We build a rear-driven battery car and need its complete electric drive unit, which turns battery current into torque at both rear wheels.
The car sells in the middle of the market, so unit cost matters, but not ahead of reliability.

1. Volume: 300,000 units a year.
2. Output: at least 3,400 Nm in total at the two halfshafts, 180 kW peak at 400 V, and 1,800 rpm at the halfshafts.
3. The wheels must be free to turn at different speeds in a corner, with equal torque. The car's brakes hold it when parked.
4. Supply: 350 to 400 V DC through a two-pole plug, plus 12 V and the car's data bus.
5. Coolant: the car's glycol circuit, up to 0.8 bar, through hoses of 19 mm bore. No leaks.
6. Halfshafts: splines to ISO 4156, 31 teeth, module 1, 30 degrees; sealing journals of 35 mm.
7. Subframe: three mounting bolts, seen from ahead and measured from the halfshaft line. Two run fore and aft, 589 mm apart: M12 on the left, 57 mm up, and M16 on the right, 61 mm up. Their mounting faces lie 342 mm ahead. One M16 runs across the car, 158 mm behind and 65 mm down, its mount centred 270 mm in from the left one. The mounts must keep the drive's vibration out of the body.
8. Room, without hoses and cables: 740 mm across the car, 680 mm fore and aft, 470 mm high.
9. Mass: at most 100 kg.
10. Surroundings: under the car, in spray and salt, from -40 to 70 °C.
11. A workshop must be able to replace the power electronics without opening anything that holds oil.
12. The maker casts aluminium and machines driveline parts. Its presses make one part a stroke, and it can neither grind gear teeth nor balance high-speed rotors.

## Design

**What the wheels ask of the motor**

A motor that drives the wheels directly has to make 3,400 Nm itself. I plan on a rotor 149.9 mm across and 132.3 mm long that gives 420 Nm. At the same diameter, direct drive needs 132.3 x 3,400 / 420 = 1,071 mm of rotor, and only 740 mm is free. So the motor runs fast, to 18,000 rpm, and is geared down.

The torque needs a ratio of at least 3,400 / 420 = 8.1. The speed allows at most 18,000 / 1,800 = 10. I choose 9.04, which gives 3,795 Nm and 1,992 rpm.

**Two gear stages, because one is too tall**

With the same first pinion, of 28.9 mm pitch radius, a single stage at a ratio of only 8.1 needs a wheel 471 mm over its teeth. That fills the whole height before any casing. Two stages do it with 31 to 81 teeth and 24 to 83 teeth, and the largest wheel has a pitch diameter of 221 mm.

The second mesh carries 420 x 81/31 / 0.0319 = 34.4 kN. Its module is therefore 2.5, against 1.75 in the first. Both meshes are helical at 20 degrees. Wheel and pinion on the intermediate shaft have the same hand, so their thrusts of 5.3 and 12.5 kN oppose each other and 7.2 kN is left for the bearings.

Shafts and gears are forged in 16MnCr5, turned, hobbed and case-hardened, and their bearing seats are ground.

**Sharing torque between the wheels**

The final wheel is bolted to a ductile iron differential case with sixteen M12 screws. A 20 mm cross pin drives two spider gears, and these push both side gears equally. The pin sees 3,795 / (2 x 0.054) = 35 kN at each end, or 112 MPa in shear. Side gears and spiders are precision forged with their teeth, which must draw along the axis.

**A motor for 900 Hz**

Six poles at 18,000 rpm mean 900 Hz in the iron. Eddy loss rises with the square of sheet thickness, so 0.5 mm sheet loses twice what 0.35 mm does. Stator and rotor are each 378 coated sheets of 0.35 mm M270-35A. The air gap is 0.7 mm.

Twelve magnets lie in V pockets. Each weighs 140 g and pulls outward with 0.14 x 0.0633 x 1,885² = 31 kN at full speed. The sheet holds them with a 3.6 mm web in each V and 2.3 mm bridges at the rim. I estimate 376 MPa there. The sheet's order must state a yield near 450 MPa. Rotors are customarily proved at 1.2 times top speed, and 376 x 1.2² = 541 MPa is too much for it. Before release, web and bridges must be widened until the sheet stays below yield there, which costs some torque, and a spin test must confirm it.

The rotor sheets are shrunk on the shaft and keyed. The stator is shrunk into its housing, with three keys to hold it when heat eases the fit.

**Oil where the copper is**

At 420 Nm the rotor surface carries 90 kPa of shear, which the copper pays for in heat. A water jacket touches only the outside of the stack, while the winding heads stand 32 mm clear of it. So oil goes to the heads themselves.

An electric pump sends oil through a filter and a plate cooler to a ring on the stator's face. It passes 36 holes in the yoke to a second ring, and 24 jets of 1 mm wet both heads. The holes have nine times the jets' area, so the jets set the flow. A branch tube feeds both gear meshes, the far input bearing and the hollow rotor shaft. The oil runs back through a duct along the motor's bottom.

The rings are moulded in PPS-GF40 as open channels that the stator closes. Their jets lean, so that a drill reaches them over the opposite rim.

**One row of castings, and a bracket over the electronics**

Motor, gears and electronics stand in a row. Phase current then passes straight through the gearcase in three copper leads. At this volume the housings are die cast in A380, with 4 mm walls, 5 mm floors and ribs along each die's draw.

The right-hand mount lies beyond the electronics. Carrying it on their housing would send its load through a thin tray full of sealed joints. The drive torque gives 3,795 / 0.471 = 8.1 kN between the front and rear mounts, and the right-hand one takes 3.7 kN of it. A cast bracket therefore straddles the tray on three legs and bolts to the gearcase.

Each mount is rubber bonded between an aluminium core and a sleeve. Voids in the rubber close as a stop.

**Electronics that come off dry**

A silicon carbide module switches the current. Its pin fins stand in the glycol behind an O-ring, and the tabs of a film capacitor lie straight on its terminals. At 400 V and 200 kW the supply bars carry 500 A, which is 12 A/mm² in a section of 14 x 3 mm.

The phase leads pass the gearcase wall through a rubber seal that stays in place. Three bolts behind a small outside cover join them to the module's bars. With these and its own screws undone, the tray lifts off and the oil stays in. The bracket, hoses and plugs have to come off first, with the drive propped.

A stamped lid closes the coolant channel. Steel spacers stop its 3 mm gasket at 2.4 mm, a squeeze of 20%.

**Bearings that let the case close**

Three ball bearings carry the motor axis: two on the input shaft and one at the rotor's far end. The rotor's near end is piloted and splined in the input shaft, which saves a fourth. A wave spring preloads the row.

The intermediate shaft has cylindrical roller bearings and the differential has taper roller bearings. Both kinds come apart. Their outer rings are pressed into the bare castings, and the shafts bring the inner rings. Closing the case then presses nothing, and two pins standing 20 mm proud guide it.

Bearings, seals, magnets, wire, power module, capacitor, pump, filter, cooler, plugs and hoses are bought.

**Order of assembly**

1. Stack and wind the stator, bond on its oil rings and shrink it into the housing. Build the rotor.
2. Build the differential. Fit wheel and bearing rings to the shafts.
3. Pick shims by measurement and press the outer rings into both case halves. Fit the oil tubes, set in the three shafts, apply sealant, close and bolt.
4. Push in the rotor, guide the motor housing over it, then fit the phase leads' seal, earthing ring, resolver and end cover.
5. Bolt on the finished electronics, join the phases and close their cover.
6. Add seals, pump, cooler, bracket, mounts, hoses and cables. Fill and test.

**Check against the brief**

- Volume: not shown. At one part a stroke, each unit's 756 sheets add up to 227 million strokes a year, and the maker must confirm that its presses can do this or buy sheets in. Rotor sheets can't come out of the stator's centre either, so that steel is scrap.
- Torque: the gearing gives 3,795 Nm from 420 Nm. Whether the teeth, and the roller bearings' ribs under their thrust, can bear that must be calculated before release. The motor's 420 Nm and 180 kW are to be tested. With web and bridges widened, it must still give 3,400 / 9.04 = 376 Nm, plus what the gears lose.
- Speed: 1,992 rpm by ratio, but missed as the maker cuts the gears. The first mesh runs at 54 m/s, and teeth left as hobbed and hardened aren't fit for that. Flank grinding and rotor balancing must be bought in.
- Unequal wheel speeds: met by an open differential with 14 teeth on both side gears.
- Halfshaft and subframe interfaces: met. The splines have 31 teeth of module 1 at 30 degrees, and the seals fit 35 mm. The front mounts are 589 mm apart, 342 mm ahead and 57 and 61 mm up; the rear one is 158 mm behind, 65 mm down and 270 mm in.
- Supply: the two-pole battery plug is rated 450 V against 400 V, but its order must also state the 500 A peak. The signal header is there, but the loom's branch to the car's 12 V and data bus is still to be designed.
- Vibration: to be tested.
- Coolant: the tails take 19 mm hoses. Tightness at 0.8 bar is to be tested.
- Size: met, at about 664 x 608 x 420 mm in 740 x 680 x 470 mm.
- Mass: met, at 85 kg of 100 kg, which leaves 15 kg for stiffening.
- Temperature, spray and salt: to be tested.
- Electronics replaced without opening the oil space: met, as the phase leads' seal stays in the gearcase.
- Cost: not costed.

Some weak spots remain. At peak torque the intermediate shaft leans by an estimated 9 minutes in its roller bearings, which like 4. Before release, the shaft and the walls round its bearings must be stiffened until a calculation gives no more than that, at some cost in mass. The differential's two bores are each held to 0.06 mm of position, so some pairs of cases will need sorting. That tolerance must be tightened until any two cases pair. The castings need blends at their rib roots. Without them I estimate 180 MPa at one root of the bracket and, in full reverse, at the rear mount's eye, above the alloy's yield of 160. A cracked mount could drop the drive, so blends, and thicker sections if those aren't enough, must bring both places safely below the alloy's fatigue strength before release, and a load test must confirm it. The model doesn't yet have these blends, the stiffer shaft and walls, the tighter bore tolerance, or the rotor's wider web and bridges. The electronics housing has no dowels, so bevelled tips guide the phase joints.

design.py (build123d, millimetres) builds the pieces and their assembly, and ends with product, the parts list, where each made piece names the folder of its shop programs. Part 1 of 3:

FILE: design.py
"""Electric drive unit: magnet motor, two-stage helical gear, open differential and inverter.

The unit's own axes: Z along the shafts from the gearcase's joint face, X to the back, Y up."""
import math
from functools import cache

from build123d import *


TILT, HEIGHT = 30, 223.7
STOCK = 0.4  # on cast faces that are machined
WALL, FLOOR_T = 4, 5
PIN_DRAFT = 0.025  # mm a mm, on core pins
FIT = 0.008  # on the radius of a journal: m5
SLIDE_DRAFT = 0.012  # mm a mm, on ribs that a slide draws
UP, DOWN = (Align.CENTER, Align.CENTER, Align.MIN), (Align.CENTER, Align.CENTER, Align.MAX)
CUT = Mode.SUBTRACT
PITCH = {4: 0.7, 5: 0.8, 6: 1, 8: 1.25, 10: 1.5, 12: 1.75, 14: 1.5, 20: 1.5}


def polar(r, angle, centre=(0, 0)):
    return centre[0] + r * math.cos(math.radians(angle)), centre[1] + r * math.sin(math.radians(angle))


def turned(point, angle):
    return polar(point[1], angle + 90, polar(point[0], angle))


def bearing_to(a, b):
    return math.degrees(math.atan2(b[1] - a[1], b[0] - a[0]))


def pitch_radius(module, teeth, helix):
    return module * teeth / 2 / math.cos(math.radians(helix))


# Gears: module, teeth, helix, from, to
PINION_1, WHEEL_1 = (1.75, 31, 20, 41, 73), (1.75, 81, -20, 42, 72)
PINION_2, WHEEL_2 = (2.5, 24, -20, -9, 38), (2.5, 83, 20, -8, 33)
BACKLASH = 0.12
ROTOR_SPLINE, LAY_SPLINE = (1.5, 18, 0, 4, 34), (1, 48, 0, 69, 76)
OUTPUT_SPLINE = (1, 31)  # ISO 4156, 31z x 1m x 30P: it takes the car's halfshaft
LAY_SEAT, WHEEL_FIT = 52, 0.08  # the intermediate wheel is shrunk on
CENTRES_1 = pitch_radius(*PINION_1[:3]) + pitch_radius(*WHEEL_1[:3])
CENTRES_2 = pitch_radius(*PINION_2[:3]) + pitch_radius(*WHEEL_2[:3])
MOTOR, DIFF = (0, 0), (195, 85)
SPAN = math.hypot(*DIFF)
LAY = polar(CENTRES_1, bearing_to(MOTOR, DIFF) - math.degrees(math.acos((CENTRES_1**2 + SPAN**2 - CENTRES_2**2) / (2 * CENTRES_1 * SPAN))))

# Bearings and seals: bore, outside, width, and where they start
B6007, B208, B30210, SEAL = (35, 62, 14), (40, 80, 18), (50, 90, 21.75), (35, 62, 8)
ROTOR_BEARING_Z, GEAR_BEARING_Z, DIFF_BEARING_Z, SEAL_Z = -246, (-29, 77), (-90, 33.25), (-107, 65)
RING_FIT, LEAD_IN = 0.05, 1.2  # the roller bearings' outer rings are tight in the aluminium: R7
NJ_TRACK_R, NJ_RIB_R, NJ_LAND_R, NJ_RIB_W, ROLLER_PLAY = 24.75, 27, 34, 3.5, 0.03  # NJ 208
CONE_W, CONE_RIB_R, CUP_W, CUP_R, CUP_ANGLE = 20, 34, 17, 37.5, 15.6  # 30210 to ISO 355
EARTH_RING, DOWEL_L = (38, 50, 6), 30  # the dowels find their holes before the bearings reach their seats
SHIM_T, SPRING_Z = 1, ROTOR_BEARING_Z - 2.5  # shims are picked by measure, to set each shaft's end play or preload
GEAR_FLOOR, DIFF_FLOOR, DIFF_SHOULDER = GEAR_BEARING_Z[1] + B208[2] + SHIM_T, DIFF_BEARING_Z[1] + B30210[2] + SHIM_T, DIFF_BEARING_Z[0] + B30210[2]

# Differential
DIFF_Z, SPHERE, GEAR_BACK, SIDE_TEETH, SPIDER_TEETH = -24, 48, 32, 14, 10
CROSS_PIN_D, LOCK_PIN_R, CASE_R, CASE_FLANGE_R, CASE_FLANGE_Z, WEB_Z = 20, 53.5, 59, 84, -8, (8, 22)
THRUST_T, SIDE_WASHER, SPIDER_WASHER = 1, (42.4, 68), (20.4, 42)
SEAT_R, SEAT_BACK, WASHER_R = SPHERE + THRUST_T, GEAR_BACK + THRUST_T, SPHERE - 0.02
WHEEL_BOLTS = [polar(71, 22.5 * (k + 0.5)) for k in range(16)]

# Motor
STATOR_D, STATOR_BORE, ROTOR_D, ROTOR_BORE, SLOTS, POLES = 225, 151.3, 149.9, 70, 54, 6
STACK_Z, PLATE, PLATES = -208, 0.35, 378
STACK_END = STACK_Z + PLATE * PLATES
SLOT_W, SLOT_DEPTH, OVERHANG, RING_T, KEY_W, KEY_R = 4.4, 20, 32, 4, 8, 32.6
MAGNET, STATOR_FIT, ROTOR_FIT = (6.5, 21.5, 132), 0.1, 0.07  # both stacks are shrink fits; the rotor's is still tight at top speed
MAGNET_POCKET = [(-3.35, -12.7, 3.6), (3.35, -15.4, 3), (3.35, 12.2, 5.5), (-2, 17.3, 0.8), (-3.35, 11.5, 1)]  # corners and radii: its ends are flux barriers
HEAD_R, OIL_HOLES, OIL_HOLE_D, GALLERY_R = (77, 100), 36, 2.5, 105.5  # oil runs through the yoke from one ring to the other
RING_W, RING_H, RING_WALL, PORT_H, SPRAYS, SPRAY_D, SPRAY_Z = 9, 14, 1.7, 28, 12, 1, 8
DUCT_WAY, DUCT_R, DUCT_W, RELIEF_Z, RELIEF_D = 305, 123, 24, -126, STATOR_D + 0.4  # the stack stands clear of the spigot, which keeps its size
STATOR_KEY, STATOR_KEY_R, STATOR_KEY_Z, STATOR_KEYS = (7, 8, 18), 110.8, -108, (0, 120, 240)  # they hold the stator when heat eases its shrink fit
KEY_STOP, TURNED_PLATES = STATOR_KEY_Z + STATOR_KEY[2] + 1, math.floor((STATOR_KEY_Z - STACK_Z) / PLATE)  # the plates behind the keys are turned, and close the keyways
BALANCE_RING, END_COVER = (ROTOR_BORE, 146, RING_T), (94, 2)
MAGNET_PLACES = [Rot(Z=360 / POLES * k) * Pos(61.4, side * 15.4) * Rot(Z=-side * 16.5) * Rot(X=90 - side * 90) for k in range(POLES) for side in (1, -1)]

# Motor housing; its own X lies along the mount eye
MOTOR_FACE, MOTOR_END, RESOLVER_FACE, FLANGE_T, BOSS_T, FLANGE_R, SPIGOT_D, SPIGOT_END = -110, -256, -271, 7, 12, 135, 236, -92
MOTOR_BOLTS = [polar(129, a) for a in (14, 45, 78, 113, 149, 185, 221, 257, 289, 321)]
GUSSETS = (29, 65, 93, 113, 130, 161, 182, 317, 353)
END_SCREWS, RESOLVER_LEAD = [polar(39, 120 * k) for k in range(3)], (12, -22)
EYE_FACE, LEFT_EYE, RIGHT_EYE = -124, (33, -292), (37, 297)  # up, along
SMALL_BUSH, LARGE_BUSH, BUSH_WALL, BUSH_FIT = (55, 42), (80, 45), 2, 0.1

# Gearcase: outlines are belts round circles (x, y, r)
SUMP = (10, -80, 72)
GEAR_CASE = [(*MOTOR, 137), SUMP, (160, -62, 76), (*DIFF, 123)]
FIRST_STAGE = [(-200, -200, 30), (130, -200, 30), (*LAY, 87), (50, 150, 50), (-200, 170, 30)]
FLOOR_Z, BULKHEAD_Z, INVERTER_FACE, RIB_TOP = -36, 102, 156, (-12, 78)
CASE_BOLTS = [(-83, 119), (-137, 46), (-134, -55), (-95, -108), (28, -158), (125, -149), (215, -125), (269, -45), (316, 35), (302, 159), (235, 209), (151, 208), (30, 164)]
DOWELS = [(-142, -28), (292, -6)]
EAR_R, LUG_T, FAR_LUG_Z = 8, 8, 24
NEAR_LUG, FAR_LUG, TIE_LUG, REAR_EYE = (-120, 108), (185, 236), (-70, -138), (364, 108)
MOTOR_CASE_RIBS = [((-64, 113, -89), (-98, 107, -6)), ((-108, 69, -96), (-106, 99, -6)), ((-118, 69, -104), (-130, 66, -6)), ((-134, -2, -92), (-147, 33, -6)),
                   ((-134, -13, -92), (-147, -27, -6)), ((-112, -80, -104), (-128, -66, -6)), ((-92, -94, -92), (-104, -97, -6))]
INVERTER_CASE_RIBS = [((-10, 160, 6), (-48, 143, 104)), ((-46, 146, 6), (-58, 133, 96)), ((-72, 134, 6), (-124, 112, 140)), ((-137, 57, 6), (-130, 104, 150)),
                      ((-148, -4, 6), (-162, -4, 150)), ((-137, -60, 14), (-160, -39, 150)), ((-134, -56, 30), (-156, -70, 150)),
                      ((-118, -80, 6), (-106, -80, 42)), ((-104, -96, 6), (-92, -96, 42)), ((-72, -126, 6), (-60, -126, 60))]
BULKHEAD_RIBS = {MOTOR: (70, 110, 150, 175, 200, 270, 295), LAY: (20, 55, 88, 270, 310, 345)}  # from each bearing's boss to the walls
DATUM_PAD, TEST_PLUG = (-112, -90, -94), (-146, 61, 120)
MOTOR_CASE_EDGE, INVERTER_CASE_EDGE = ((-45, -135), (0, 135), 0.8), ((-15, -145), (50, 160), -0.8)  # where the front slides end, and their draft
# Pockets that hollow the heavy places, by the face that they open in: where each ends, and its circles
MOTOR_CASE_POCKETS = {0: [(-12, (-154, 15, 4.5), (-143, 15, 4.5)), (-8.5, (-73, 120, 3), (-66, 122.5, 2)), (-8.5, (-85, -110, 2.4)), (-8.5, (-125, -58.5, 2.2)), (-8.5, (40, 164.5, 2.4), (60, 168.5, 2))],
                      MOTOR_FACE: [(-92, (-40, 119.5, 3.6), (-9, 122.2, 2)), (-91, (-105.5, -92, 2.8)), (-92, (-88, -91, 3.2), (-80, -93.5, 2)), (-92, (-101, 68.5, 2.2))]}
INVERTER_CASE_POCKETS = {0: [(18, (-73, 120, 3), (-66, 122.5, 2)), (18, (-85.5, -110, 2.6)), (18, (-125, -58, 1.9)), (18, (39.5, 164.5, 2.6), (60, 168.5, 2)), (5, (-47, 133, 2))], FAR_LUG_Z + LUG_T: [(4, (181, 212, 4), (189, 212, 4))],
                         INVERTER_FACE: [(139, (-143, -87, 6), (-105, -92, 2.6)), (139, (-120.5, -81, 2.6)), (139, (-116, 121, 7), (-103, 125, 4)), (139, (48.5, 182, 3.6), (48.5, 190, 3.6)),
                                         (139, (-1, 156, 3.2), (40, 159.7, 2)), (139, (-80, 144.5, 2.6), (-46, 148.5, 2)), (139, (-21, -148, 2.2))]}
PUMP, COOLER, COOLER_TURN, PAD_Z = (188, -64), (108, 160), 20, FLOOR_Z - 3
SUCTION, DELIVERY, OIL_BEND, COOLER_IN, COOLER_OUT, OIL_JET = (178, -84), (200, -45), (118, 42), (128, 158), (94, 146), (0, 107)
PUMP_SCREWS, COOLER_SCREWS, EARTH, LOOM_SCREW, LOOM_WAY = [(152, -92), (224, -36)], [(60, 142), (158, 172)], (150, -118), (252, -12), -60  # the car's earth strap goes under the earth screw
BREATHER, FILLER, DRAIN, PLUG_BOSS_Z, PLUG_WASHER_T = (228, 178), (288, 70), (189, -109), -26, 1.5
OIL_TUBE_D, GROMMET_D, OIL_TUBE_Z, OIL_TUBE_BEND, JET_BEND, TUBE_END = 8, 12, -16, 12, (55, 118), PAD_Z - 3
FEED_WAY, SOCKET_R, SOCKET_Z, RING_END, FUNNEL = 50, 54, 82, STACK_END + RING_H, (68, 2)
FEED, SOCKET = polar(OIL_JET[1], FEED_WAY), polar(SOCKET_R, FEED_WAY)
CLIPS = [(polar(s, bearing_to(a, b), a), bearing_to(a, b) + side * 90)
         for a, b, s, side in ((DELIVERY, OIL_BEND, 30, 1), (COOLER_IN, OIL_BEND, 30, -1), (COOLER_OUT, JET_BEND, 30, 1), (FEED, SOCKET, 26, 1))]
CLIP_Z, CLIP_T, CLIP_ARM = OIL_TUBE_Z - 5, 0.8, 12
CLIP_SCREWS = [polar(CLIP_ARM, way, at) for at, way in CLIPS]

# Inverter: its own X points in through the phase cover
PHASE_TURN, PHASE_PITCH, PHASE_X, PHASE_Z, PAD_X, COVER_SCREW_Y, BAR_T = 55, 26, -90, 117, -136, 44, 3
PHASES = (-PHASE_PITCH, 0, PHASE_PITCH)
CHAMBER = [(*turned((-102, 78), PHASE_TURN), 30), (*turned((-102, -54), PHASE_TURN), 30), (95, -84, 30), (50, 128, 30), (-68, 114, 30), (-119, 38, 30)]
INVERTER_SCREWS = [(-139, 72), (-156, 20), (-158, -24), (-130, -77), (-29, -147), (50, -134), (125, -104), (112, 5), (87, 125), (-10, 156), (-88, 144)]
TRAY_FLANGE, TRAY_FLOOR, TRAY_BACK, LID_Z, GASKET_T, LID_T, BOARD_Z = 163, 186, 190, 202, 1, 4, 157
HARNESS_BOSSES, LABEL_PAD = [(-149, 29), (-143, 55)], [(-146, 12, 5), (-147.5, -12, 5), (-144, -12, 5), (-143, 12, 5)]
CHANNEL, CHANNEL_R, SPACER_T = (-50, 70), 34, 2.4
MODULE_X, MODULE, MODULE_Z, FIN_POCKET, FIN_H, GROOVE, CORD = -46, (76, 96), 185, (56, 64), 8, (4, 2.3), 3
MODULE_SCREWS, CAPACITOR_SCREWS, FOOT_T = [(MODULE_X + x, y) for x in (-30, 30) for y in (-43, 43)], [(50, -49), (50, 87)], 5
LID_SCREWS = [(-93, 0), (113, 0), *[(x, y) for x in (-45, 15, 75) for y in (-43, 43)]]
TAILS = [(72, 19), (72, -19)]
POSTS, BOARD, BOARD_CORNER = [(-60, -98), (24, -98), (-60, 88), (24, 88)], (104, 202), 8
BOARD_CENTRE, DC_HEADER, SIGNAL_HEADER = (-20, -5), (-88, -68), (4, -99)
HEADER_SCREWS, TERMINALS = [polar(25, a, DC_HEADER) for a in (140, 320)], [(DC_HEADER[0], DC_HEADER[1] + y) for y in (9, -9)]
BUS_Z, BUS_W, BUS_PLUS, BUS_MINUS, BUS_END, DC_TERMINAL_D = 176, 14, (8, TERMINALS[0][1]), (28, TERMINALS[1][1]), -44, 9
GATE_X, DRAIN_X, SWITCHES = -48, -62, [PHASE_PITCH / 2 * (k - 2.5) for k in range(6)]  # the module's signal pins

# Mount bracket; its own X lies along the mount eye
LEGS, LEG_R, LEG_TOP, LEG_BOSS_Z, ARCH = [(-157, -86), (-131, 121), (36, 186)], 11, 203, 135, (15, 112, 109)  # the arch: up, along, radius
BRACKET = {LEG_TOP: [(-155, 2, 14), (-80, -2, 12), (105, 131, 12), (-58, 146, 14), (-126, 84, 14)],
           250: [(-118, 0, 10), (-81, -1, 10), (88, 127, 10), (-54, 128, 12), (-119, 77, 11)],
           297: [(-116, 0, 8), (-83, 0, 8), (0, 104, 9), (-66, 96, 10), (-116, 75, 8)],
           336: [(-113, 31, 8), (-89, 31, 8), (-84, 53, 8), (-99, 52, 8), (-113, 47, 8)]}
LEG_WEBS = [(-155, 18), (-81, 139), (76, 140)]
ARCH_BEAD, BRACKET_BOSSES, BRACKET_MARK = (9, 2.5), [(-48, 125, 7, 268), (-28, 158, 3.6, 238)], Plane((-140.3, 50, 226), z_dir=(-0.85, 0.22, 0.48))
LID_RELIEF = [(-104, -40), (120, -40), (120, 12), (48, 112), (-104, 20)]
BOLT_WAY = [(-48, 35), (-61, 34.7), (-61, 24), (-110, 22.8)]  # behind the eye, room for the core to travel and for a socket: depth, radius

# Cable carrier: the knots of its lattice, and its cells
KNOT = dict(a=(-84, 2), b=(-72, 15), c=(-51, 29), d=(-12, 21), e=(13, 17), f=(13, 33), g=(62, 8), h=(33, 2), i=(13, -22), j=(-26, -21), k=(-31, 1), l=(-62, 4), m=(3, -2), n=(-10, 9), p=(-66, -14.5))
CELLS, WING = ("lkcb", "kndc", "ned", "kmen", "jimk", "mhe", "mih", "aplb", "pjkl"), "ehgf"
CARRIER_H, CARRIER_SLEEVE, CONDUIT, CONDUIT_R, CONDUIT_Z, CABLE_D = 25, (9, -18), (-28, 118), 149, 10.5, 18
CLIP_WINDOWS = (244, 252, 264, 277)
CARRIER_AT = Plane((-91, -170, 0), x_dir=(0, 0, 1), z_dir=(-1, 0, 0)).location
PLUG_AT = CARRIER_AT * Pos(-104, 0, -10) * Rot(Z=146)

# Hoses: points on their centre lines
COOLER_END = -90
COOLER_TAILS = [polar(20 * side, COOLER_TURN, COOLER) for side in (-1, 1)]
LEFT_HOSE = [(86, 147, -175), (72, 143, -212), (35, 142, -248), (-30, 118, -256), (-98, 80, -246), (-130, 44, -240), (-158, 4, -232), (-163, -28, -215), (-161, -49, -189), (-158, -68, -155), (-152, -97, -133), (-146, -131, -122)]
RIGHT_HOSE = [(28, 72, 398), (38, 98, 428), (52, 128, 428), (68, 149, 402), (90, 169, 351), (126, 187, 300), (215, 202, 190), (272, 214, 70), (275, 215, -30), (232, 205, -112), (182, 190, -146), (142, 174, -143)]
OUTLET_END = 364


def outline(circles, z=0, grow=0):
    """A belt round circles (x, y, r), listed anticlockwise."""
    circles = [((x, y), r + grow) for x, y, r in circles]
    if len(circles) == 1:
        return Wire.make_circle(circles[0][1], Plane((*circles[0][0], z)))
    pairs = list(zip(circles, circles[1:] + circles[:1]))
    ways = [bearing_to(a, b) - math.degrees(math.acos((ra - rb) / math.dist(a, b))) for (a, ra), (b, rb) in pairs]
    edges = []
    for ((a, ra), (b, rb)), before, way in zip(pairs, ways[-1:] + ways, ways):
        edges.append(Edge.make_three_point_arc(*[(*polar(ra, w, a), z) for w in (before, before + (way - before) % 360 / 2, way)]))
        edges.append(Edge.make_line((*polar(ra, way, a), z), (*polar(rb, way, b), z)))
    return Wire(edges)


def tub(circles, *levels):
    """A drafted body on such an outline; a level is (z, how much the outline has grown there)."""
    return Solid.make_loft([outline(circles, z, grow) for z, grow in levels], ruled=True)


def cone(at, *levels):
    """A round boss or room; a level is (z, radius)."""
    points = [(0, 0, levels[0][0]), *[(r, 0, z) for z, r in levels], (0, 0, levels[-1][0])]
    return Solid.revolve(Face(Wire.make_polygon(points)), 360, Axis.Z).moved(Pos(*at))


def rib(a, b, r=2, depth=190):
    """A rib or boss that the front slide draws: its round edge runs from a to b, and it thickens toward the back."""
    x, y, z = a
    return Solid.extrude(Face(outline([(x + r, y, r), (x + r + depth, y, r + depth * SLIDE_DRAFT)], z)), Vector(b) - Vector(a))


def gusset(root, toe, z0, z1, r=3, heel=None):
    """A rib that a die draws: from root to toe at z0 and as far as its heel, running out at the root at z1."""
    full = [outline([(*root, r), (*toe, r - 0.5)], z, -0.02 * abs(z - z0)) for z in ([z0] if heel is None else [z0, heel])]
    return Solid.make_loft([*full, outline([(*root, r - 1), (*polar(2, bearing_to(root, toe), root), r - 1.1)], z1)], ruled=True)


def oblong_at(x, size, r):
    """The circles of a rounded rectangle about (x, 0)."""
    return [(x + a * (size[0] / 2 - r), b * (size[1] / 2 - r), r) for a, b in ((-1, -1), (1, -1), (1, 1), (-1, 1))]


def ear(at, r, z0, z1):
    """A bolt boss on a rim. It runs into the wall along the front slide's way, or else straight inward."""
    foot = outline(GEAR_CASE).closest_points(at)[0]
    inner = (at[0] + 48, at[1], r + 48 * SLIDE_DRAFT) if front_of(INVERTER_CASE_EDGE).is_inside(at) else (foot.X, foot.Y, r)
    return tub([(*at, r), inner], (z0, 0), (z1, -PIN_DRAFT * abs(z1 - z0)))


def pins(points, r, z0, z1):
    """Core pins that have the radius r at z0, and taper to their ends at z1."""
    start = z0 - math.copysign(1, z1 - z0)
    return [cone(at, (start, r + PIN_DRAFT), (z1, r - PIN_DRAFT * abs(z1 - z0))) for at in points]


def thread_pins(points, d, z0, z1):
    """They leave stock for the tapping drill."""
    return pins(points, (d - PITCH[d]) / 2 - 0.2, z0, z1)


def bolt_pins(points, d, z0, z1):
    """Clearance holes that stay as cast: d at their narrow end."""
    return pins(points, d / 2 + PIN_DRAFT * abs(z1 - z0), z0, z1)


def pockets(table):
    return [tub(circles, (face - math.copysign(1, end - face), 0), (end, -PIN_DRAFT * abs(end - face))) for face, rows in table.items() for end, *circles in rows]


def front_of(edge):
    """The front slide's side of its edge."""
    a, b, draft = edge
    return Solid.make_box(600, 900, 900, Plane((-600, -450, -450))).moved(Pos(*a) * Rot(Z=bearing_to(a, b) - 90) * Rot(Y=draft))


def in_front(shapes, edge):
    return [solid for shape in shapes for solid in shape.intersect(front_of(edge)).solids()]


def behind(points, edge):
    return [at for at in points if not front_of(edge).is_inside(at)]


def rounded(points, r):
    """The circles that round a polygon's corners."""
    circles = []
    for a, b, c in zip(points[-1:] + points, points, points[1:] + points[:1]):
        half = (bearing_to(b, a) - bearing_to(b, c)) % 360 / 2
        circles.append((*polar(r / math.sin(math.radians(half)), bearing_to(b, c) + half, b), r))
    return circles


def holes(plane, points, d, depth):
    with Locations(plane), Locations(*points):
        Cylinder(d / 2, depth, align=DOWN, mode=CUT)


def tapped(plane, points, d, depth):
    """Blind threads, drilled two pitches deeper and ending in the drill's point."""
    core, end = (d - PITCH[d]) / 2, -depth - 2 * PITCH[d]
    with Locations(plane), Locations(*points):
        add(cone((0, 0), (0, d / 2), (-depth, d / 2), (-depth, core), (end, core), (end - 0.33 * core, 0.1 * core)), mode=CUT)


def reamed(plane, points, d, depth):
    """Blind dowel holes; the drill runs 0.6 further."""
    with Locations(plane), Locations(*points):
        add(cone((0, 0), (0, d / 2), (-depth, d / 2), (-depth, d / 2 - 0.1), (-depth - 0.6, d / 2 - 0.1), (-depth - 1.9, 0.3)), mode=CUT)

def facing(z, way=1):
    """The plane at z, looking along Z or against it, with the unit's X and Y."""
    return Plane.XY.offset(z) if way > 0 else Plane((0, 0, z), x_dir=(1, 0, 0), z_dir=(0, 0, -1))


def flipped(points):
    return [(x, -y) for x, y in points]


def skim(z, way):
    """Takes the stock off a joint face."""
    with Locations(facing(z, way)):
        Box(900, 900, 2 * STOCK, align=UP, mode=CUT)


def filleted(corners, radii):
    face = Face(Wire.make_polygon(corners))
    for corner, radius in zip(corners, radii):
        face = face.fillet_2d(radius, [face.vertices().sort_by_distance(corner)[0]]) if radius else face
    return face


def spun(points):
    """Revolves a profile (r, z) about Z; (r, z, radius) is a rounded corner."""
    return Solid.revolve(filleted([(r, 0, z) for r, z, *_ in points], [sum(p[2:]) for p in points]), 360, Axis.Z)


def involute(module, teeth, helix=0, z=0, backlash=BACKLASH, top=1, bottom=1.25, angle=20):
    """The outline of involute teeth, the first on X."""
    r = pitch_radius(module, teeth, helix)
    base = r * math.cos(math.atan(math.tan(math.radians(angle)) / math.cos(math.radians(helix))))
    tip, root = r + top * module, r - bottom * module
    roll = lambda x: math.degrees(math.tan(math.acos(min(base / x, 1))) - math.acos(min(base / x, 1)))
    flank = [(x, 90 / teeth - math.degrees(backlash / 2 / r) + roll(r) - roll(x)) for x in (root + (tip - root) * k / 5 for k in range(6))]
    edges = []
    for k in range(teeth):
        a = 360 * k / teeth
        rising, falling = ([Vector(*polar(x, a + side * w), z) for x, w in flank][::-side] for side in (-1, 1))
        edges += [Edge.make_spline(rising), Edge.make_three_point_arc(rising[-1], (*polar(tip, a), z), falling[0]), Edge.make_spline(falling),
                  Edge.make_three_point_arc(falling[-1], (*polar(root, a + 180 / teeth), z), (*polar(root, a + 360 / teeth - flank[0][1]), z))]
    return Wire(edges)


def twist(gear, z):
    """How far the teeth have wound on at z, in degrees."""
    return math.degrees((z - gear[3]) * math.tan(math.radians(gear[2])) / pitch_radius(*gear[:3]))


def toothed(gear, backlash=BACKLASH):
    module, teeth, helix, z0, z1 = gear
    face = Face(involute(module, teeth, helix, z0, backlash))
    return Solid.extrude_linear_with_rotation(face, (0, 0, z0), (0, 0, z1 - z0), twist(gear, z1)) if helix else Solid.extrude(face, (0, 0, z1 - z0))


def spline_hole(spline, z=0):
    return Face(involute(*spline[:2], z=z, backlash=0, top=1.2, bottom=1))


def output_hole(z=0):
    return Face(involute(*OUTPUT_SPLINE, z=z, backlash=-0.04, top=0.75, bottom=0.45, angle=30))


def meshed(gear, phase, mate, way):
    """The turn of a mate that lies in the direction way, so that its gaps take the gear's teeth."""
    z = (gear[3] + gear[4]) / 2
    return way + 180 + (180 - (phase + twist(gear, z) - way) * gear[1]) / mate[1] - twist(mate, z)


def bevel(teeth, mate):
    """Straight bevel teeth of 25 degrees with their apex at the origin, the first on X. The roots flare, so that they leave the die."""
    pitch = math.atan(teeth / mate)
    step, base = 2 * math.sin(pitch) / teeth, math.asin(math.sin(pitch) * math.cos(math.radians(25)))
    roll = lambda t: math.acos(math.cos(t) / math.cos(base)) / math.sin(base) - math.acos(math.tan(base) / math.tan(t))
    flank = [(t, 90 / teeth - 0.45 + math.degrees(roll(pitch) - roll(t))) for t in (pitch + step * k for k in (-0.4, 0, 0.4, 0.8))]
    flank.insert(0, (pitch - 1.05 * step, flank[0][1] + 1.6))
    edges = []
    for k in range(teeth):
        a = 360 * k / teeth
        at = lambda t, w: Vector(*polar(10 * math.tan(t), a + w), 10)
        rising, falling = ([at(t, side * w) for t, w in flank][::-side] for side in (-1, 1))
        edges += [Edge.make_spline(rising), Edge.make_three_point_arc(rising[-1], at(flank[-1][0], 0), falling[0]), Edge.make_spline(falling),
                  Edge.make_three_point_arc(falling[-1], at(flank[0][0], 180 / teeth), at(flank[0][0], 360 / teeth - flank[0][1]))]
    return Solid.make_loft([Wire(edges), Wire(edges).transform_geometry(Matrix([[5.5, 0, 0, 0], [0, 5.5, 0, 0], [0, 0, 5.5, 0]]))], ruled=True)


# ---------------------------------------------------------------- castings
# The blends at the roots of ribs and bosses are left off


def eye_plane(eye):
    """The front face of a mount eye, looking out."""
    return Plane((EYE_FACE, *eye), x_dir=(0, 0, 1), z_dir=(-1, 0, 0))


def eye_pin(eye, bush, *more):
    """The slide's pin in a mount eye."""
    return cone((0, 0), (1, bush[0] / 2 - 0.3), (-bush[1] - 3, bush[0] / 2 - 1), *more).moved(eye_plane(eye).location)


def motor_room(grow=0):
    r = STATOR_D / 2 + grow
    return cone(MOTOR, (SPIGOT_END + 1, r + 1.4), (SPIGOT_END - 2.5, r - 0.3), (STACK_Z + STOCK, r - 1.45), (STACK_Z + STOCK, r - 1.9), (-223, r - 2.2), (-240, r - 6), (MOTOR_END + WALL - grow, r - 16))


def duct(turn, *levels):
    """The oil of the far winding head drains along the motor's bottom"""
    return tub(oblong_at(DUCT_R - 14, (28, DUCT_W), 9), *levels).moved(Rot(Z=DUCT_WAY - turn))


def flare(r, mouth, way):
    """The cast lead-in of a seat that is bored to r: its first levels, for a room that goes that way."""
    return (mouth - way, r + 1.5 * LEAD_IN), (mouth + 2.5 * way, r - 0.3)


HOUSING_BOLTS = [turned(at, -TILT) for at in MOTOR_BOLTS]


@cache
def motor_housing_casting():
    seat, (up, along), (bush_d, bush_l) = MOTOR_FACE - FLANGE_T, LEFT_EYE, SMALL_BUSH
    back = EYE_FACE + bush_l
    with BuildPart() as casting:
        add(spun([(0, seat + 1), (118.4, seat + 1), (116.6, -211), (115.2, -212), (113.6, MOTOR_END, 22), (0, MOTOR_END)]))
        add(cone(MOTOR, (seat, FLANGE_R), (MOTOR_FACE + STOCK, FLANGE_R - 0.12), (MOTOR_FACE + STOCK, SPIGOT_D / 2 + 0.6), (SPIGOT_END - 2.5, SPIGOT_D / 2 + 0.3), (SPIGOT_END, SPIGOT_D / 2 - 1)))
        add([cone(at, (MOTOR_FACE + STOCK, 8.3), (seat, 8.5)) for at in HOUSING_BOLTS])
        add([gusset(polar(117.4, a), polar(14, 180 if 150 < a < 200 else a, polar(117.4, a)), seat + 1, -144, 2.4) for a in GUSSETS])
        # Mount arm: two ridges and a web run out to the eye
        arm = [rib((-110, 76, seat + 1), (EYE_FACE + 1, up + 28, along + 2), 2.2, 60), rib((-114, -44, seat + 1), (EYE_FACE + 1, up - 28, along + 2), 2.2, 60),
               Solid.extrude(Face(Wire.make_polygon([(back - 4, y, z) for y, z in ((76, seat), (-44, seat), (-62, -244), (up - 22, along - 16), (up + 28, along))])), (20, 0, 0))]
        add([s for part in arm for s in part.split(Plane((back + 0.5, 0, along), z_dir=(1, 0, -0.02)), Keep.BOTTOM).solids()])
        add([tub([(*polar(112, a), 2.8), (*polar(131, a), 2.5)], (seat + 1, 0), (-214, -1)) for a in (216, 238)])
        add(cone(polar(128, 216), (seat + 1, 4.6), (-140, 4.2), (-142, 2.6)))
        add(cone((0, 0), (STOCK, bush_d / 2 + 3.5), (-bush_l, bush_d / 2 + 4.2)).moved(eye_plane(LEFT_EYE).location))
        add([cone(at, (-4, 3.6), (1 - bush_l, 4.1)).moved(eye_plane(LEFT_EYE).location) for at in ((16, 26.6), (12.5, -28.3))])
        add(duct(TILT, (seat + 1, 5.5), (-231, 3.5), (-235, 0)))
        add([motor_room(), duct(TILT, (SPIGOT_END + 1, 0.3), (-230, -1.2)), eye_pin(LEFT_EYE, SMALL_BUSH), *bolt_pins(HOUSING_BOLTS, 9, MOTOR_FACE + STOCK, seat)], mode=CUT)
        # Bearing and resolver seats
        add(cone(MOTOR, (-232, 35.5), (MOTOR_END + 1, 36), (RESOLVER_FACE - STOCK, 35.5)))
        add([tub([(*at, 5), (*polar(33, bearing_to(MOTOR, at)), 5)], (MOTOR_END + 1, 0.5), (RESOLVER_FACE - STOCK, 0)) for at in END_SCREWS])
        add([gusset(polar(35, a), polar(72, a), MOTOR_END + WALL - 1, -236, 2.4) for a in range(30, 360, 60)])
        add([cone(MOTOR, *flare(31, -232, -1), (SPRING_Z + STOCK, 30.4), (SPRING_Z + STOCK, 24.7), (MOTOR_END + 1, 24.6), (MOTOR_END + 1 - STOCK, 30.2), (RESOLVER_FACE - 1, 30.6)),
             tub([(0, -31, 2.5), (0, -28, 2.5)], (-231, 0), (MOTOR_END + 0.5, -0.5)),  # drains the resolver's room
             *thread_pins(END_SCREWS, 5, RESOLVER_FACE, RESOLVER_FACE + 14)], mode=CUT)
    return casting.part


def make_motor_housing():
    with BuildPart() as housing:
        add(motor_housing_casting())
        add(spun([(SPIGOT_D / 2 - 0.03, MOTOR_FACE), (150, MOTOR_FACE), (150, -80), (0, -80), (0, STACK_Z), (STATOR_D / 2, STACK_Z),
                  (STATOR_D / 2, RELIEF_Z), (RELIEF_D / 2, RELIEF_Z), (RELIEF_D / 2, SPIGOT_END), (SPIGOT_D / 2 - 0.03, SPIGOT_END)]), mode=CUT)
        holes(facing(-230), [MOTOR], B6007[1], -230 - SPRING_Z)
        with Locations((0, 0, STATOR_KEY_Z)), PolarLocations(SPIGOT_D / 2, len(STATOR_KEYS), -TILT):
            Box(16, STATOR_KEY[1], 20, align=UP, mode=CUT)
        holes(facing(RESOLVER_FACE - 1, -1), [MOTOR], 96, 1)
        holes(facing(RESOLVER_FACE, -1), [MOTOR], B6007[1], MOTOR_END + 1 - RESOLVER_FACE)
        holes(facing(RESOLVER_FACE, -1), [MOTOR], EARTH_RING[1], SPRING_Z - RESOLVER_FACE)
        tapped(facing(RESOLVER_FACE, -1), END_SCREWS, 5, 10)
        holes(eye_plane(LEFT_EYE).offset(1), [(0, 0)], SMALL_BUSH[0] + 9, 1)
        holes(eye_plane(LEFT_EYE), [(0, 0)], SMALL_BUSH[0], SMALL_BUSH[1] + 2)
    return housing.part


def diff_room(grow=0):
    return cone(DIFF, (-20, 65 + grow), (-62, 63.5 + grow), (-69 - grow, 47 + grow))


def stator_room(grow=0):
    return cone(MOTOR, (MOTOR_FACE - 1, 117.6 + grow), (FLOOR_Z - 3, 116.3 + grow), (FLOOR_Z + grow, 113 + grow))


def seat(at, d, mouth, floor, below, shoulder=6):
    """A bearing's seat as cast, with the relief under its inner ring and cage."""
    way = math.copysign(1, floor - mouth)
    return cone(at, *flare(d / 2, mouth, way), (floor - way * STOCK, d / 2 - 0.8), (floor - way * STOCK, d / 2 - shoulder), (below, d / 2 - shoulder - 0.1))


def web(a, b, z0, z1):
    """A rib of even height that a die draws, from its root at z0."""
    return tub([(*a, 3), (*b, 3)], (z0, 0), (z1, -0.8))


def boss_webs(z0, z1):
    """Two webs tie the bosses of the input and the intermediate shaft together"""
    way = bearing_to(MOTOR, LAY)
    return [web(polar(44, way + a), polar(44, way + 180 - a, LAY), z0, z1) for a in (-25, 25)]


def lead_window(z0, z1, grow=0):
    return tub([(PHASE_X - 1.5, -31, 9), (PHASE_X - 1.5, 31, 9)], (z0, grow + 0.3), (z1, grow)).moved(Rot(Z=PHASE_TURN))


def oil_return(z0, z1, grow=0):
    """It drains the motor well below its air gap"""
    return tub([(*polar(104, a), 7) for a in (285, 309)], (z0, grow + 0.3), (z1, grow))


OIL_PORTS, RING_PORTS = [DELIVERY, COOLER_IN, COOLER_OUT], [OIL_JET, FEED]
OIL_PLUGS, PAD_SCREWS = [BREATHER, FILLER, DRAIN], [*PUMP_SCREWS, *COOLER_SCREWS, EARTH, LOOM_SCREW]


@cache
def motor_case_casting():
    inner_floor, (bush_d, bush_l), face = FLOOR_Z + FLOOR_T, LARGE_BUSH, MOTOR_FACE - STOCK
    columns = behind(MOTOR_BOLTS, MOTOR_CASE_EDGE)
    with BuildPart() as casting:
        add(tub(GEAR_CASE, (STOCK, 10), (-FLANGE_T, 9.8), (-FLANGE_T - 1, 0), (-32, -0.6), (FLOOR_Z, -5)))
        add(cone(MOTOR, (-30, 122.8), (face, 122)))
        add(tub([SUMP], (-30, -1.5), (-71, -2.6), (-76, -8)))
        add(cone(DIFF, (-30, 69.5), (-66, 68), (-76, 52), (-96, 51), (-101, 36.5), (SEAL_Z[0] - 1, 36)))
        add([gusset(polar(49, a, DIFF), polar(115, a, DIFF), FLOOR_Z + 1, -92, 3.4, -46) for a in (-69, -45, -22, 8, 33, 56, 88, 166, 204, 240)])
        add(duct(0, (face, 4), (FLOOR_Z + 2, 5)))
        # Motor flange, ribs and bosses in front; hollow columns at the back
        front = [cone(MOTOR, (face, FLANGE_R), (-103.5, FLANGE_R), (-102, 121.5)), cone(MOTOR, (FLOOR_Z + 0.05, 131.9), (FLOOR_Z - 0.7, 121.5)), *[rib(a, b) for a, b in MOTOR_CASE_RIBS]]
        front += [rib((x - 7.5, y, face), (x - 7.5, y, -88), 7.5, 70) for x, y in MOTOR_BOLTS if (x, y) not in columns]
        front += [rib((DATUM_PAD[0] + 2, DATUM_PAD[1], face), (DATUM_PAD[0] + 2, DATUM_PAD[1], -88), 7, 45)]
        add(in_front(front, MOTOR_CASE_EDGE))
        add([tub([(*at, 7.5), (*polar(119, bearing_to(MOTOR, at)), 7.5)], (face, 0), (FLOOR_Z + 2, 1.2)) for at in columns])
        add(cone((0, 0), (0, 7.5), (-44, 8)).moved(Plane(DATUM_PAD, z_dir=(-1, 0, 0)).location))
        add([ear(at, EAR_R, STOCK, -BOSS_T) for at in CASE_BOLTS] + [ear(at, EAR_R, STOCK, -16) for at in DOWELS])
        add([ear(NEAR_LUG, 15, STOCK, -LUG_T), ear(TIE_LUG, 12, STOCK, -LUG_T)])
        add(rib((-162, 15, -16), (-162, 15, STOCK), 8.5, 40))
        # Third mount eye
        add(cone(REAR_EYE, (STOCK, bush_d / 2 + 5), (-bush_l, bush_d / 2 + 4)))
        add(tub([(*REAR_EYE, bush_d / 2 + 8), (*DIFF, 106)], (STOCK, 0), (-6, -0.3)))
        add([tub([(*polar(119, a, DIFF), 3.4), (*polar(41, b, REAR_EYE), 3.4)], (-5, 0), (FLOOR_Z + 2, -0.6)) for a, b in ((-11, 250), (8, 188), (27, 120))])
        sump = tub([SUMP], (-20, -6), (-68, -6.9), (-72, -10.5)).cut(cone(MOTOR, (-19, 120.5), (-80, 121.8)))
        add([tub(GEAR_CASE, (1, -WALL), (-29, -WALL - 0.8), (inner_floor, -WALL - 3)), *sump.solids(), diff_room(), stator_room(), duct(0, (face - 1, 0), (-81, -0.6), (-75, -3.5)),
             cone(REAR_EYE, (1, bush_d / 2 - 0.3), (-bush_l - 1, bush_d / 2 - 1))], mode=CUT)
        # Bearing bosses, ribs and oil pads
        add([cone(at, (inner_floor - 1, 45.5), (-11, 45)) for at in (MOTOR, LAY)])
        add([gusset(polar(44, a, at), polar(44 + reach, a, at), inner_floor - 1, -13, 2.6) for at, a, reach in
             ((MOTOR, 70, 70), (MOTOR, 150, 70), (MOTOR, 190, 70), (MOTOR, 272, 65), (LAY, 250, 28), (LAY, 285, 55))])
        add([*boss_webs(inner_floor - 1, RIB_TOP[0]), web(*[polar(r, 95, LAY) for r in (44, 100)], inner_floor - 1, RIB_TOP[0])])
        add([cone(at, (FLOOR_Z + 1, 9), (PAD_Z - STOCK, 8.7)) for at in (SUCTION, *OIL_PORTS, *PAD_SCREWS)])
        add([cone(at, (FLOOR_Z + 1, 12), (PAD_Z - STOCK, 11.7)) for at in OIL_PLUGS])
        add([cone(at, (inner_floor - 1, 6), (-19, 5.5)) for at in PAD_SCREWS] + [cone(at, (inner_floor - 1, 5.8), (CLIP_Z + STOCK, 5.5)) for at in CLIP_SCREWS])
        add([cone(at, (inner_floor - 1, 11), (PLUG_BOSS_Z, 10.8)) for at in OIL_PLUGS])
        add([tub([(*polar(r, a), 2) for r in (115.5, 118.5)], (KEY_STOP - STOCK, 0), (FLOOR_Z + 1, 0.6)) for a in STATOR_KEYS])
        add([seat(MOTOR, B208[1], -11, GEAR_BEARING_Z[0], FLOOR_Z - 1), seat(LAY, B208[1], -11, GEAR_BEARING_Z[0], inner_floor),
             seat(DIFF, B30210[1], -69, DIFF_BEARING_Z[0], -93.5, 5), cone(DIFF, *flare(31, SEAL_Z[0] - 1, 1), (-98 - STOCK, 30.4), (-98 - STOCK, 26), (-91, 26.2)),
             lead_window(inner_floor + 1, FLOOR_Z - 1, 3), oil_return(inner_floor + 1, FLOOR_Z - 1)], mode=CUT)
        # Cored holes
        add([*bolt_pins(CASE_BOLTS, 9, STOCK, -BOSS_T), *bolt_pins([NEAR_LUG, TIE_LUG], 9, STOCK, -LUG_T), *pins(DOWELS, 3.7, 0, -12.5), *pins(columns, 5.8, inner_floor, -87),
             *thread_pins(MOTOR_BOLTS, 8, face, -91.5), *thread_pins(PAD_SCREWS, 6, PAD_Z, -24), *thread_pins(OIL_PLUGS, 14, PAD_Z, PLUG_BOSS_Z), *thread_pins(CLIP_SCREWS, 5, CLIP_Z, -32),
             *pins([*OIL_PORTS, *RING_PORTS], GROMMET_D / 2 - 0.3, PAD_Z, inner_floor), *pins([SUCTION], 6, PAD_Z, inner_floor), *pockets(MOTOR_CASE_POCKETS)], mode=CUT)
    return casting.part


def make_motor_case():
    with BuildPart() as case:
        add(motor_case_casting())
        skim(0, 1)
        reamed(Plane.XY, DOWELS, 8, 11)
        holes(Plane.XY, [MOTOR], B208[1], -GEAR_BEARING_Z[0])
        holes(Plane.XY, [LAY], B208[1] - RING_FIT, -GEAR_BEARING_Z[0])
        holes(Plane.XY, [DIFF], B30210[1] - RING_FIT, -DIFF_BEARING_Z[0])
        holes(Plane.XY, [REAR_EYE], LARGE_BUSH[0], LARGE_BUSH[1] + 1)
        holes(facing(CLIP_Z + 1), CLIP_SCREWS, 14, 1)
        tapped(facing(CLIP_Z), CLIP_SCREWS, 5, 10.5)
        skim(MOTOR_FACE, -1)
        holes(facing(MOTOR_FACE, -1), [MOTOR], SPIGOT_D, KEY_STOP - MOTOR_FACE)
        tapped(facing(MOTOR_FACE, -1), flipped(MOTOR_BOLTS), 8, 15)
        holes(facing(SEAL_Z[0] - 2, -1), flipped([DIFF]), SEAL[1], 11)
        pads = facing(PAD_Z, -1)
        holes(pads.offset(1), flipped([SUCTION, *OIL_PORTS, *PAD_SCREWS]), 20, 1)
        holes(pads.offset(1), flipped(OIL_PLUGS), 26, 1)
        holes(pads, flipped([*OIL_PORTS, *RING_PORTS]), GROMMET_D, 9)
        tapped(pads, flipped(PAD_SCREWS), 6, 14)
        holes(pads, flipped(OIL_PLUGS), 14, PLUG_BOSS_Z - PAD_Z)
    return case.part


def gear_body(inset, start):
    """The inverter-side case round the gears: its skin at inset 0, its room at 1."""
    top, step, grow = BULKHEAD_Z - FLOOR_T * inset, 47 - FLOOR_T * inset, -WALL * inset
    whole = tub(GEAR_CASE, (start, grow - 0.02 * start), (top, grow - 0.02 * top))
    return whole.cut(Solid.make_box(700, 700, 80, Plane((-300, -300, step))).cut(tub(FIRST_STAGE, (step - 1, grow), (step + 81, grow - 1.6))))


def chamber(inset):
    """The inverter's chamber flares out of the gearcase: its skin at inset 0, its room at 1."""
    return tub(CHAMBER, (58 + 8 * inset, -27), (98 + 2 * inset, -4.8 * inset), (INVERTER_FACE + STOCK + inset, -0.8 - 3.2 * inset))


PHASE_PAD = Plane((PAD_X, 0, PHASE_Z), x_dir=(0, 1, 0), z_dir=(-1, 0, 0))
PHASE_FACE = Plane(Rot(Z=PHASE_TURN) * PHASE_PAD.location)
PLUG_FACE = Plane(TEST_PLUG, x_dir=(0, 0, 1), z_dir=(-1, 0, 0))
OIL_WAY, OIL_WAY_D, FEED_END = Plane(Rot(Z=FEED_WAY) * Pos(28.2, 0, 102) * Rot(Y=-125)), 4, SOCKET_Z + 14  # drilled aslant, through the bearing's seat

PAD_SLOT, COVER_SCREWS = [(-38, 0, 15), (38, 0, 15)], [(-COVER_SCREW_Y, 0), (COVER_SCREW_Y, 0)]


def plug_pin():
    return cone((0, 0), (1, 6), (-22, 5.5)).moved(PLUG_FACE.location)


@cache
def inverter_case_casting():
    face, flange, columns = INVERTER_FACE + STOCK, INVERTER_FACE - FLANGE_T, behind(INVERTER_SCREWS, INVERTER_CASE_EDGE)
    with BuildPart() as casting:
        # Inverter chamber, with its flange, ribs and bosses in front and hollow columns at the back
        add(chamber(0))
        front = [tub(CHAMBER, (flange - 1, -2), (flange, 9), (face, 9)), *[rib(a, b) for a, b in INVERTER_CASE_RIBS]]
        front += [rib((x - 6.5, y, 135), (x - 6.5, y, face), 6.5, 70) for x, y in INVERTER_SCREWS if (x, y) not in columns]
        front += [rib((x - LEG_R, y, LEG_BOSS_Z), (x - LEG_R, y, face), LEG_R, 100) for x, y in LEGS]
        front += [rib((-153, 18, 113), (-153, 18, 140), 17, 30), tub([(-90, 165, 8), (-80, 140, 8), (90, 140, 8), (90, 176, 8)], (flange, 0), (face, 0))]
        add(in_front(front, INVERTER_CASE_EDGE) + [tub([(*at, 6.5), (*polar(5, bearing_to(at, MOTOR), at), 6.5)], (face, 0), (BULKHEAD_Z - 3, 1)) for at in columns])
        add([cone((0, 0), (0, 12), (-35, 12.6)).moved(PLUG_FACE.location), tub(PAD_SLOT, (0, 0), (-6, 9)).moved(PHASE_FACE.location)])
        add(chamber(1), mode=CUT)
        # Gear room, with its flange, ears, label pad, lifting lug and output boss
        add([gear_body(0, FLANGE_T - 1), tub(GEAR_CASE, (-STOCK, 10), (FLANGE_T, 9.8), (FLANGE_T + 1.5, -1))])
        add([ear(at, EAR_R, -STOCK, 23).split(Plane((*at, 22), z_dir=(-SLIDE_DRAFT, 0, 1)), Keep.BOTTOM) for at in CASE_BOLTS])
        add([ear(at, EAR_R, -STOCK, 27) for at in DOWELS] + [ear(TIE_LUG, 12, -STOCK, FLANGE_T)])
        add([*cone(MOTOR, (6, 140.5), (30, 140), (34, 135)).intersect(rib((-170, 34, 5), (-170, 34, 35), 24, 70)).solids(), cone(DIFF, (40, 52), (61, 51.2), (67, 37.5), (SEAL_Z[1] + SEAL[2] + 1, 37))])
        add([tub([(*FAR_LUG, 11), (FAR_LUG[0], 200, 11)], (FAR_LUG_Z + LUG_T, -0.3), (FAR_LUG_Z, 0)),
             Solid.make_loft([outline([(FAR_LUG[0] + dx, y, 2) for dx, y in ((-w, 200), (w, 200), (w, top), (-w, top))], z) for w, top, z in ((9.5, 218, 1), (9.1, 218.5, FAR_LUG_Z))])])
        add([gusset(polar(43, a, DIFF), polar(118, a, DIFF), 44, 82, 3.2, 57) for a in range(-80, 200, 21)])
        add(gear_body(1, -1), mode=CUT)
        # Bearing bosses and ribs
        add([cone(at, (BULKHEAD_Z - 3, 45.5), (GEAR_BEARING_Z[1], 45)) for at in (MOTOR, LAY)] + [cone(DIFF, (44, 50), (38, 49.8))])
        ribs = [web(polar(44, a, at), polar(220, a, at), BULKHEAD_Z - 3, RIB_TOP[1]) for at, angles in BULKHEAD_RIBS.items() for a in angles]
        add([solid for part in ribs for solid in part.intersect(gear_body(0.5, -1)).solids()] + boss_webs(BULKHEAD_Z - 3, RIB_TOP[1]))
        # The feed tube's socket, and the oil room behind the input shaft's bearing
        add([cone(SOCKET, (BULKHEAD_Z - 3, 9), (SOCKET_Z, 8.6)), cone(MOTOR, (BULKHEAD_Z - 1, 39), (110, 28)), cone(SOCKET, (BULKHEAD_Z - 1, 6.5), (126, 5.8)),
             gusset(SOCKET, polar(30, FEED_WAY), BULKHEAD_Z - 1, 126, 4.5, 107)])
        add([cone(SOCKET, (SOCKET_Z - 1, 7.5), (SOCKET_Z + 5, 4.25), (FEED_END + 1, 4.1), (FEED_END + 1, 3.2), (123, 2.6)), cone(MOTOR, (GEAR_FLOOR - 1, 31.1), (98, 31), (106, 25.4))], mode=CUT)
        add([*[seat(at, B208[1], GEAR_BEARING_Z[1], GEAR_FLOOR, BULKHEAD_Z - FLOOR_T, 6.3) for at in (MOTOR, LAY)],
             seat(DIFF, B30210[1], 38, DIFF_FLOOR, 59, 5), cone(DIFF, *flare(31, SEAL_Z[1] + SEAL[2] + 1, -1), (SEAL_Z[1] - 1 + STOCK, 30.4), (SEAL_Z[1] - 1 + STOCK, 26), (57, 26.2)),
             lead_window(BULKHEAD_Z + 1, BULKHEAD_Z - FLOOR_T - 1)], mode=CUT)
        # Cored holes
        add([*thread_pins(CASE_BOLTS, 8, 0, 18.5), *pins(DOWELS, 3.7, 0, 22.5), *bolt_pins([TIE_LUG], 9, -STOCK, FLANGE_T), *thread_pins(INVERTER_SCREWS, 6, face, 139),
             *thread_pins(LEGS, 10, face, LEG_BOSS_Z), *pins(columns, 4.3, BULKHEAD_Z - FLOOR_T, 136), *pockets(INVERTER_CASE_POCKETS), plug_pin()], mode=CUT)
    return casting.part


def make_inverter_case():
    with BuildPart() as case:
        add(inverter_case_casting())
        skim(0, -1)
        joint = facing(0, -1)
        tapped(joint, flipped(CASE_BOLTS), 8, 15)
        reamed(joint, flipped(DOWELS), 8, DOWEL_L - 9)
        holes(joint, [MOTOR], B208[1], GEAR_FLOOR)
        holes(joint, [MOTOR], FUNNEL[0], GEAR_FLOOR + FUNNEL[1])
        holes(joint, flipped([LAY]), B208[1] - RING_FIT, GEAR_FLOOR)
        holes(joint, flipped([DIFF]), B30210[1] - RING_FIT, DIFF_FLOOR)
        holes(OIL_WAY.offset(1), [(0, 0)], OIL_WAY_D, 32)
        holes(facing(FAR_LUG_Z + LUG_T), [FAR_LUG], 8, LUG_T)
        skim(INVERTER_FACE, 1)
        tapped(facing(INVERTER_FACE), INVERTER_SCREWS, 6, 15)
        holes(facing(INVERTER_FACE), LEGS, 10, INVERTER_FACE - LEG_BOSS_Z)
        holes(facing(76), [DIFF], SEAL[1], 77 - SEAL_Z[1])
        holes(PLUG_FACE, [(0, 0)], 14, 24)
        holes(PHASE_FACE, [(y, 0) for y in PHASES], 16, 12)
        holes(PHASE_FACE, COVER_SCREWS, 5, 12)
    return case.part


def in_tray(points):
    return [(*turned(p, -PHASE_TURN), *p[2:]) for p in points]


def channel(r):
    return [(x, 0, r) for x in CHANNEL]


ROOF_Z, RING_OFFSET = MODULE_Z + FIN_H + WALL, 4.5


def divider():
    return [(CHANNEL[0] - CHANNEL_R, 0, 2), (CHANNEL[1] + CHANNEL_R, 0, 2)]


def fin_pocket():
    return oblong_at(MODULE_X, FIN_POCKET, 8)


def fin_room():
    return tub(fin_pocket(), (MODULE_Z - 1, 0), (MODULE_Z + FIN_H + 0.3, -0.6))


def tray_room():
    return tub(in_tray(CHAMBER), (INVERTER_FACE - 1, -5), (TRAY_FLOOR - 2, -5.8), (TRAY_FLOOR, -8))


@cache
def inverter_housing_casting():
    rim, face, top = in_tray(CHAMBER), INVERTER_FACE - STOCK, LID_Z + STOCK
    with BuildPart() as casting:
        add(tub(rim, (face, 9), (TRAY_FLANGE, 8.7), (TRAY_FLANGE, -1.2), (TRAY_BACK - 4, -2), (TRAY_BACK, -6)))
        add([cone(at, (face, 7.5), (TRAY_FLANGE, 7.2)) for at in in_tray(INVERTER_SCREWS)])
        add([cone(at, (TRAY_FLANGE - 1, 4.6), (LID_Z, 4)) for at in in_tray(HARNESS_BOSSES)] + [tub(in_tray(LABEL_PAD), (TRAY_FLANGE - 1, 0.5), (TRAY_BACK - 5, 0))])
        add(tub(channel(CHANNEL_R), (TRAY_BACK - 1, 5), (top, 4.7)))
        add([cone(at, (TRAY_BACK - 1, 5.5), (top, 5.2)) for at in LID_SCREWS])
        # A roof over the module's pin fins leads the coolant across them, from one side of the divider to the other
        add([tub(fin_pocket(), (TRAY_BACK - 1, 4.4), (ROOF_Z, 4)), tub([(*DC_HEADER, 22)], (TRAY_BACK - 1, 0), (top, -0.3))])
        add([tub([(*at, 6), (*DC_HEADER, 10)], (TRAY_BACK - 1, 0), (top, -0.3)) for at in HEADER_SCREWS] + [cone(at, (TRAY_BACK - 1, 4.8), (199, 4.5)) for at in MODULE_SCREWS + CAPACITOR_SCREWS])
        roof = tub(oblong_at(MODULE_X, (FIN_POCKET[0] + 6, FIN_POCKET[1] - 16), 4), (TRAY_BACK - 1, 0.2), (ROOF_Z, 0))
        add([tray_room(), *tub(channel(CHANNEL_R), (TRAY_BACK, -0.6), (top + 1, 0)).cut(roof).solids()], mode=CUT)
        add(tub(divider(), (ROOF_Z - 2, 0.3), (top, 0)))
        add([tub([(MODULE_X + side * (FIN_POCKET[0] / 2 + 4), 0, 2), end], (TRAY_BACK - 1, 0.6), (ROOF_Z - 2, 0.3)) for side, end in zip((-1, 1), divider())])
        # The module's pad, and posts for the board
        add([tub(oblong_at(MODULE_X, MODULE, 8), (TRAY_FLOOR + 1, 2.4), (MODULE_Z - STOCK, 2)), *[cone(at, (TRAY_FLOOR + 1, 4.7), (BOARD_Z, 4)) for at in POSTS]])
        add([fin_room(), cone(DC_HEADER, (TRAY_FLOOR - 1, 16.3), (top + 1, 16.7)), cone(SIGNAL_HEADER, (TRAY_FLOOR - 1, 11.5), (TRAY_BACK + 1, 11.7)),
             *bolt_pins(in_tray(INVERTER_SCREWS), 6.6, face, TRAY_FLANGE), *thread_pins(LID_SCREWS + HEADER_SCREWS, 5, top, TRAY_BACK + 1)], mode=CUT)
    return casting.part


def make_inverter_housing():
    with BuildPart() as housing:
        add(inverter_housing_casting())
        skim(INVERTER_FACE, -1)
        tapped(facing(BOARD_Z, -1), flipped(POSTS), 4, 10)
        add(tub(oblong_at(MODULE_X, MODULE, 8), (MODULE_Z - 1, 3), (MODULE_Z, 3)), mode=CUT)
        extrude(Face(*[outline(fin_pocket(), MODULE_Z, RING_OFFSET + GROOVE[0] / 2)], [outline(fin_pocket(), MODULE_Z, RING_OFFSET - GROOVE[0] / 2)]), amount=GROOVE[1], dir=(0, 0, 1), mode=CUT)
        tapped(facing(MODULE_Z, -1), flipped(MODULE_SCREWS), 4, 8.5)
        tapped(facing(TRAY_FLOOR, -1), flipped(CAPACITOR_SCREWS), 4, 8.5)
        skim(LID_Z, 1)
        tapped(facing(LID_Z), LID_SCREWS + HEADER_SCREWS, 5, 11)
        holes(facing(LID_Z), [DC_HEADER], 34, LID_Z - TRAY_FLOOR)
        holes(facing(TRAY_BACK), [SIGNAL_HEADER], 24, 4)
    return housing.part
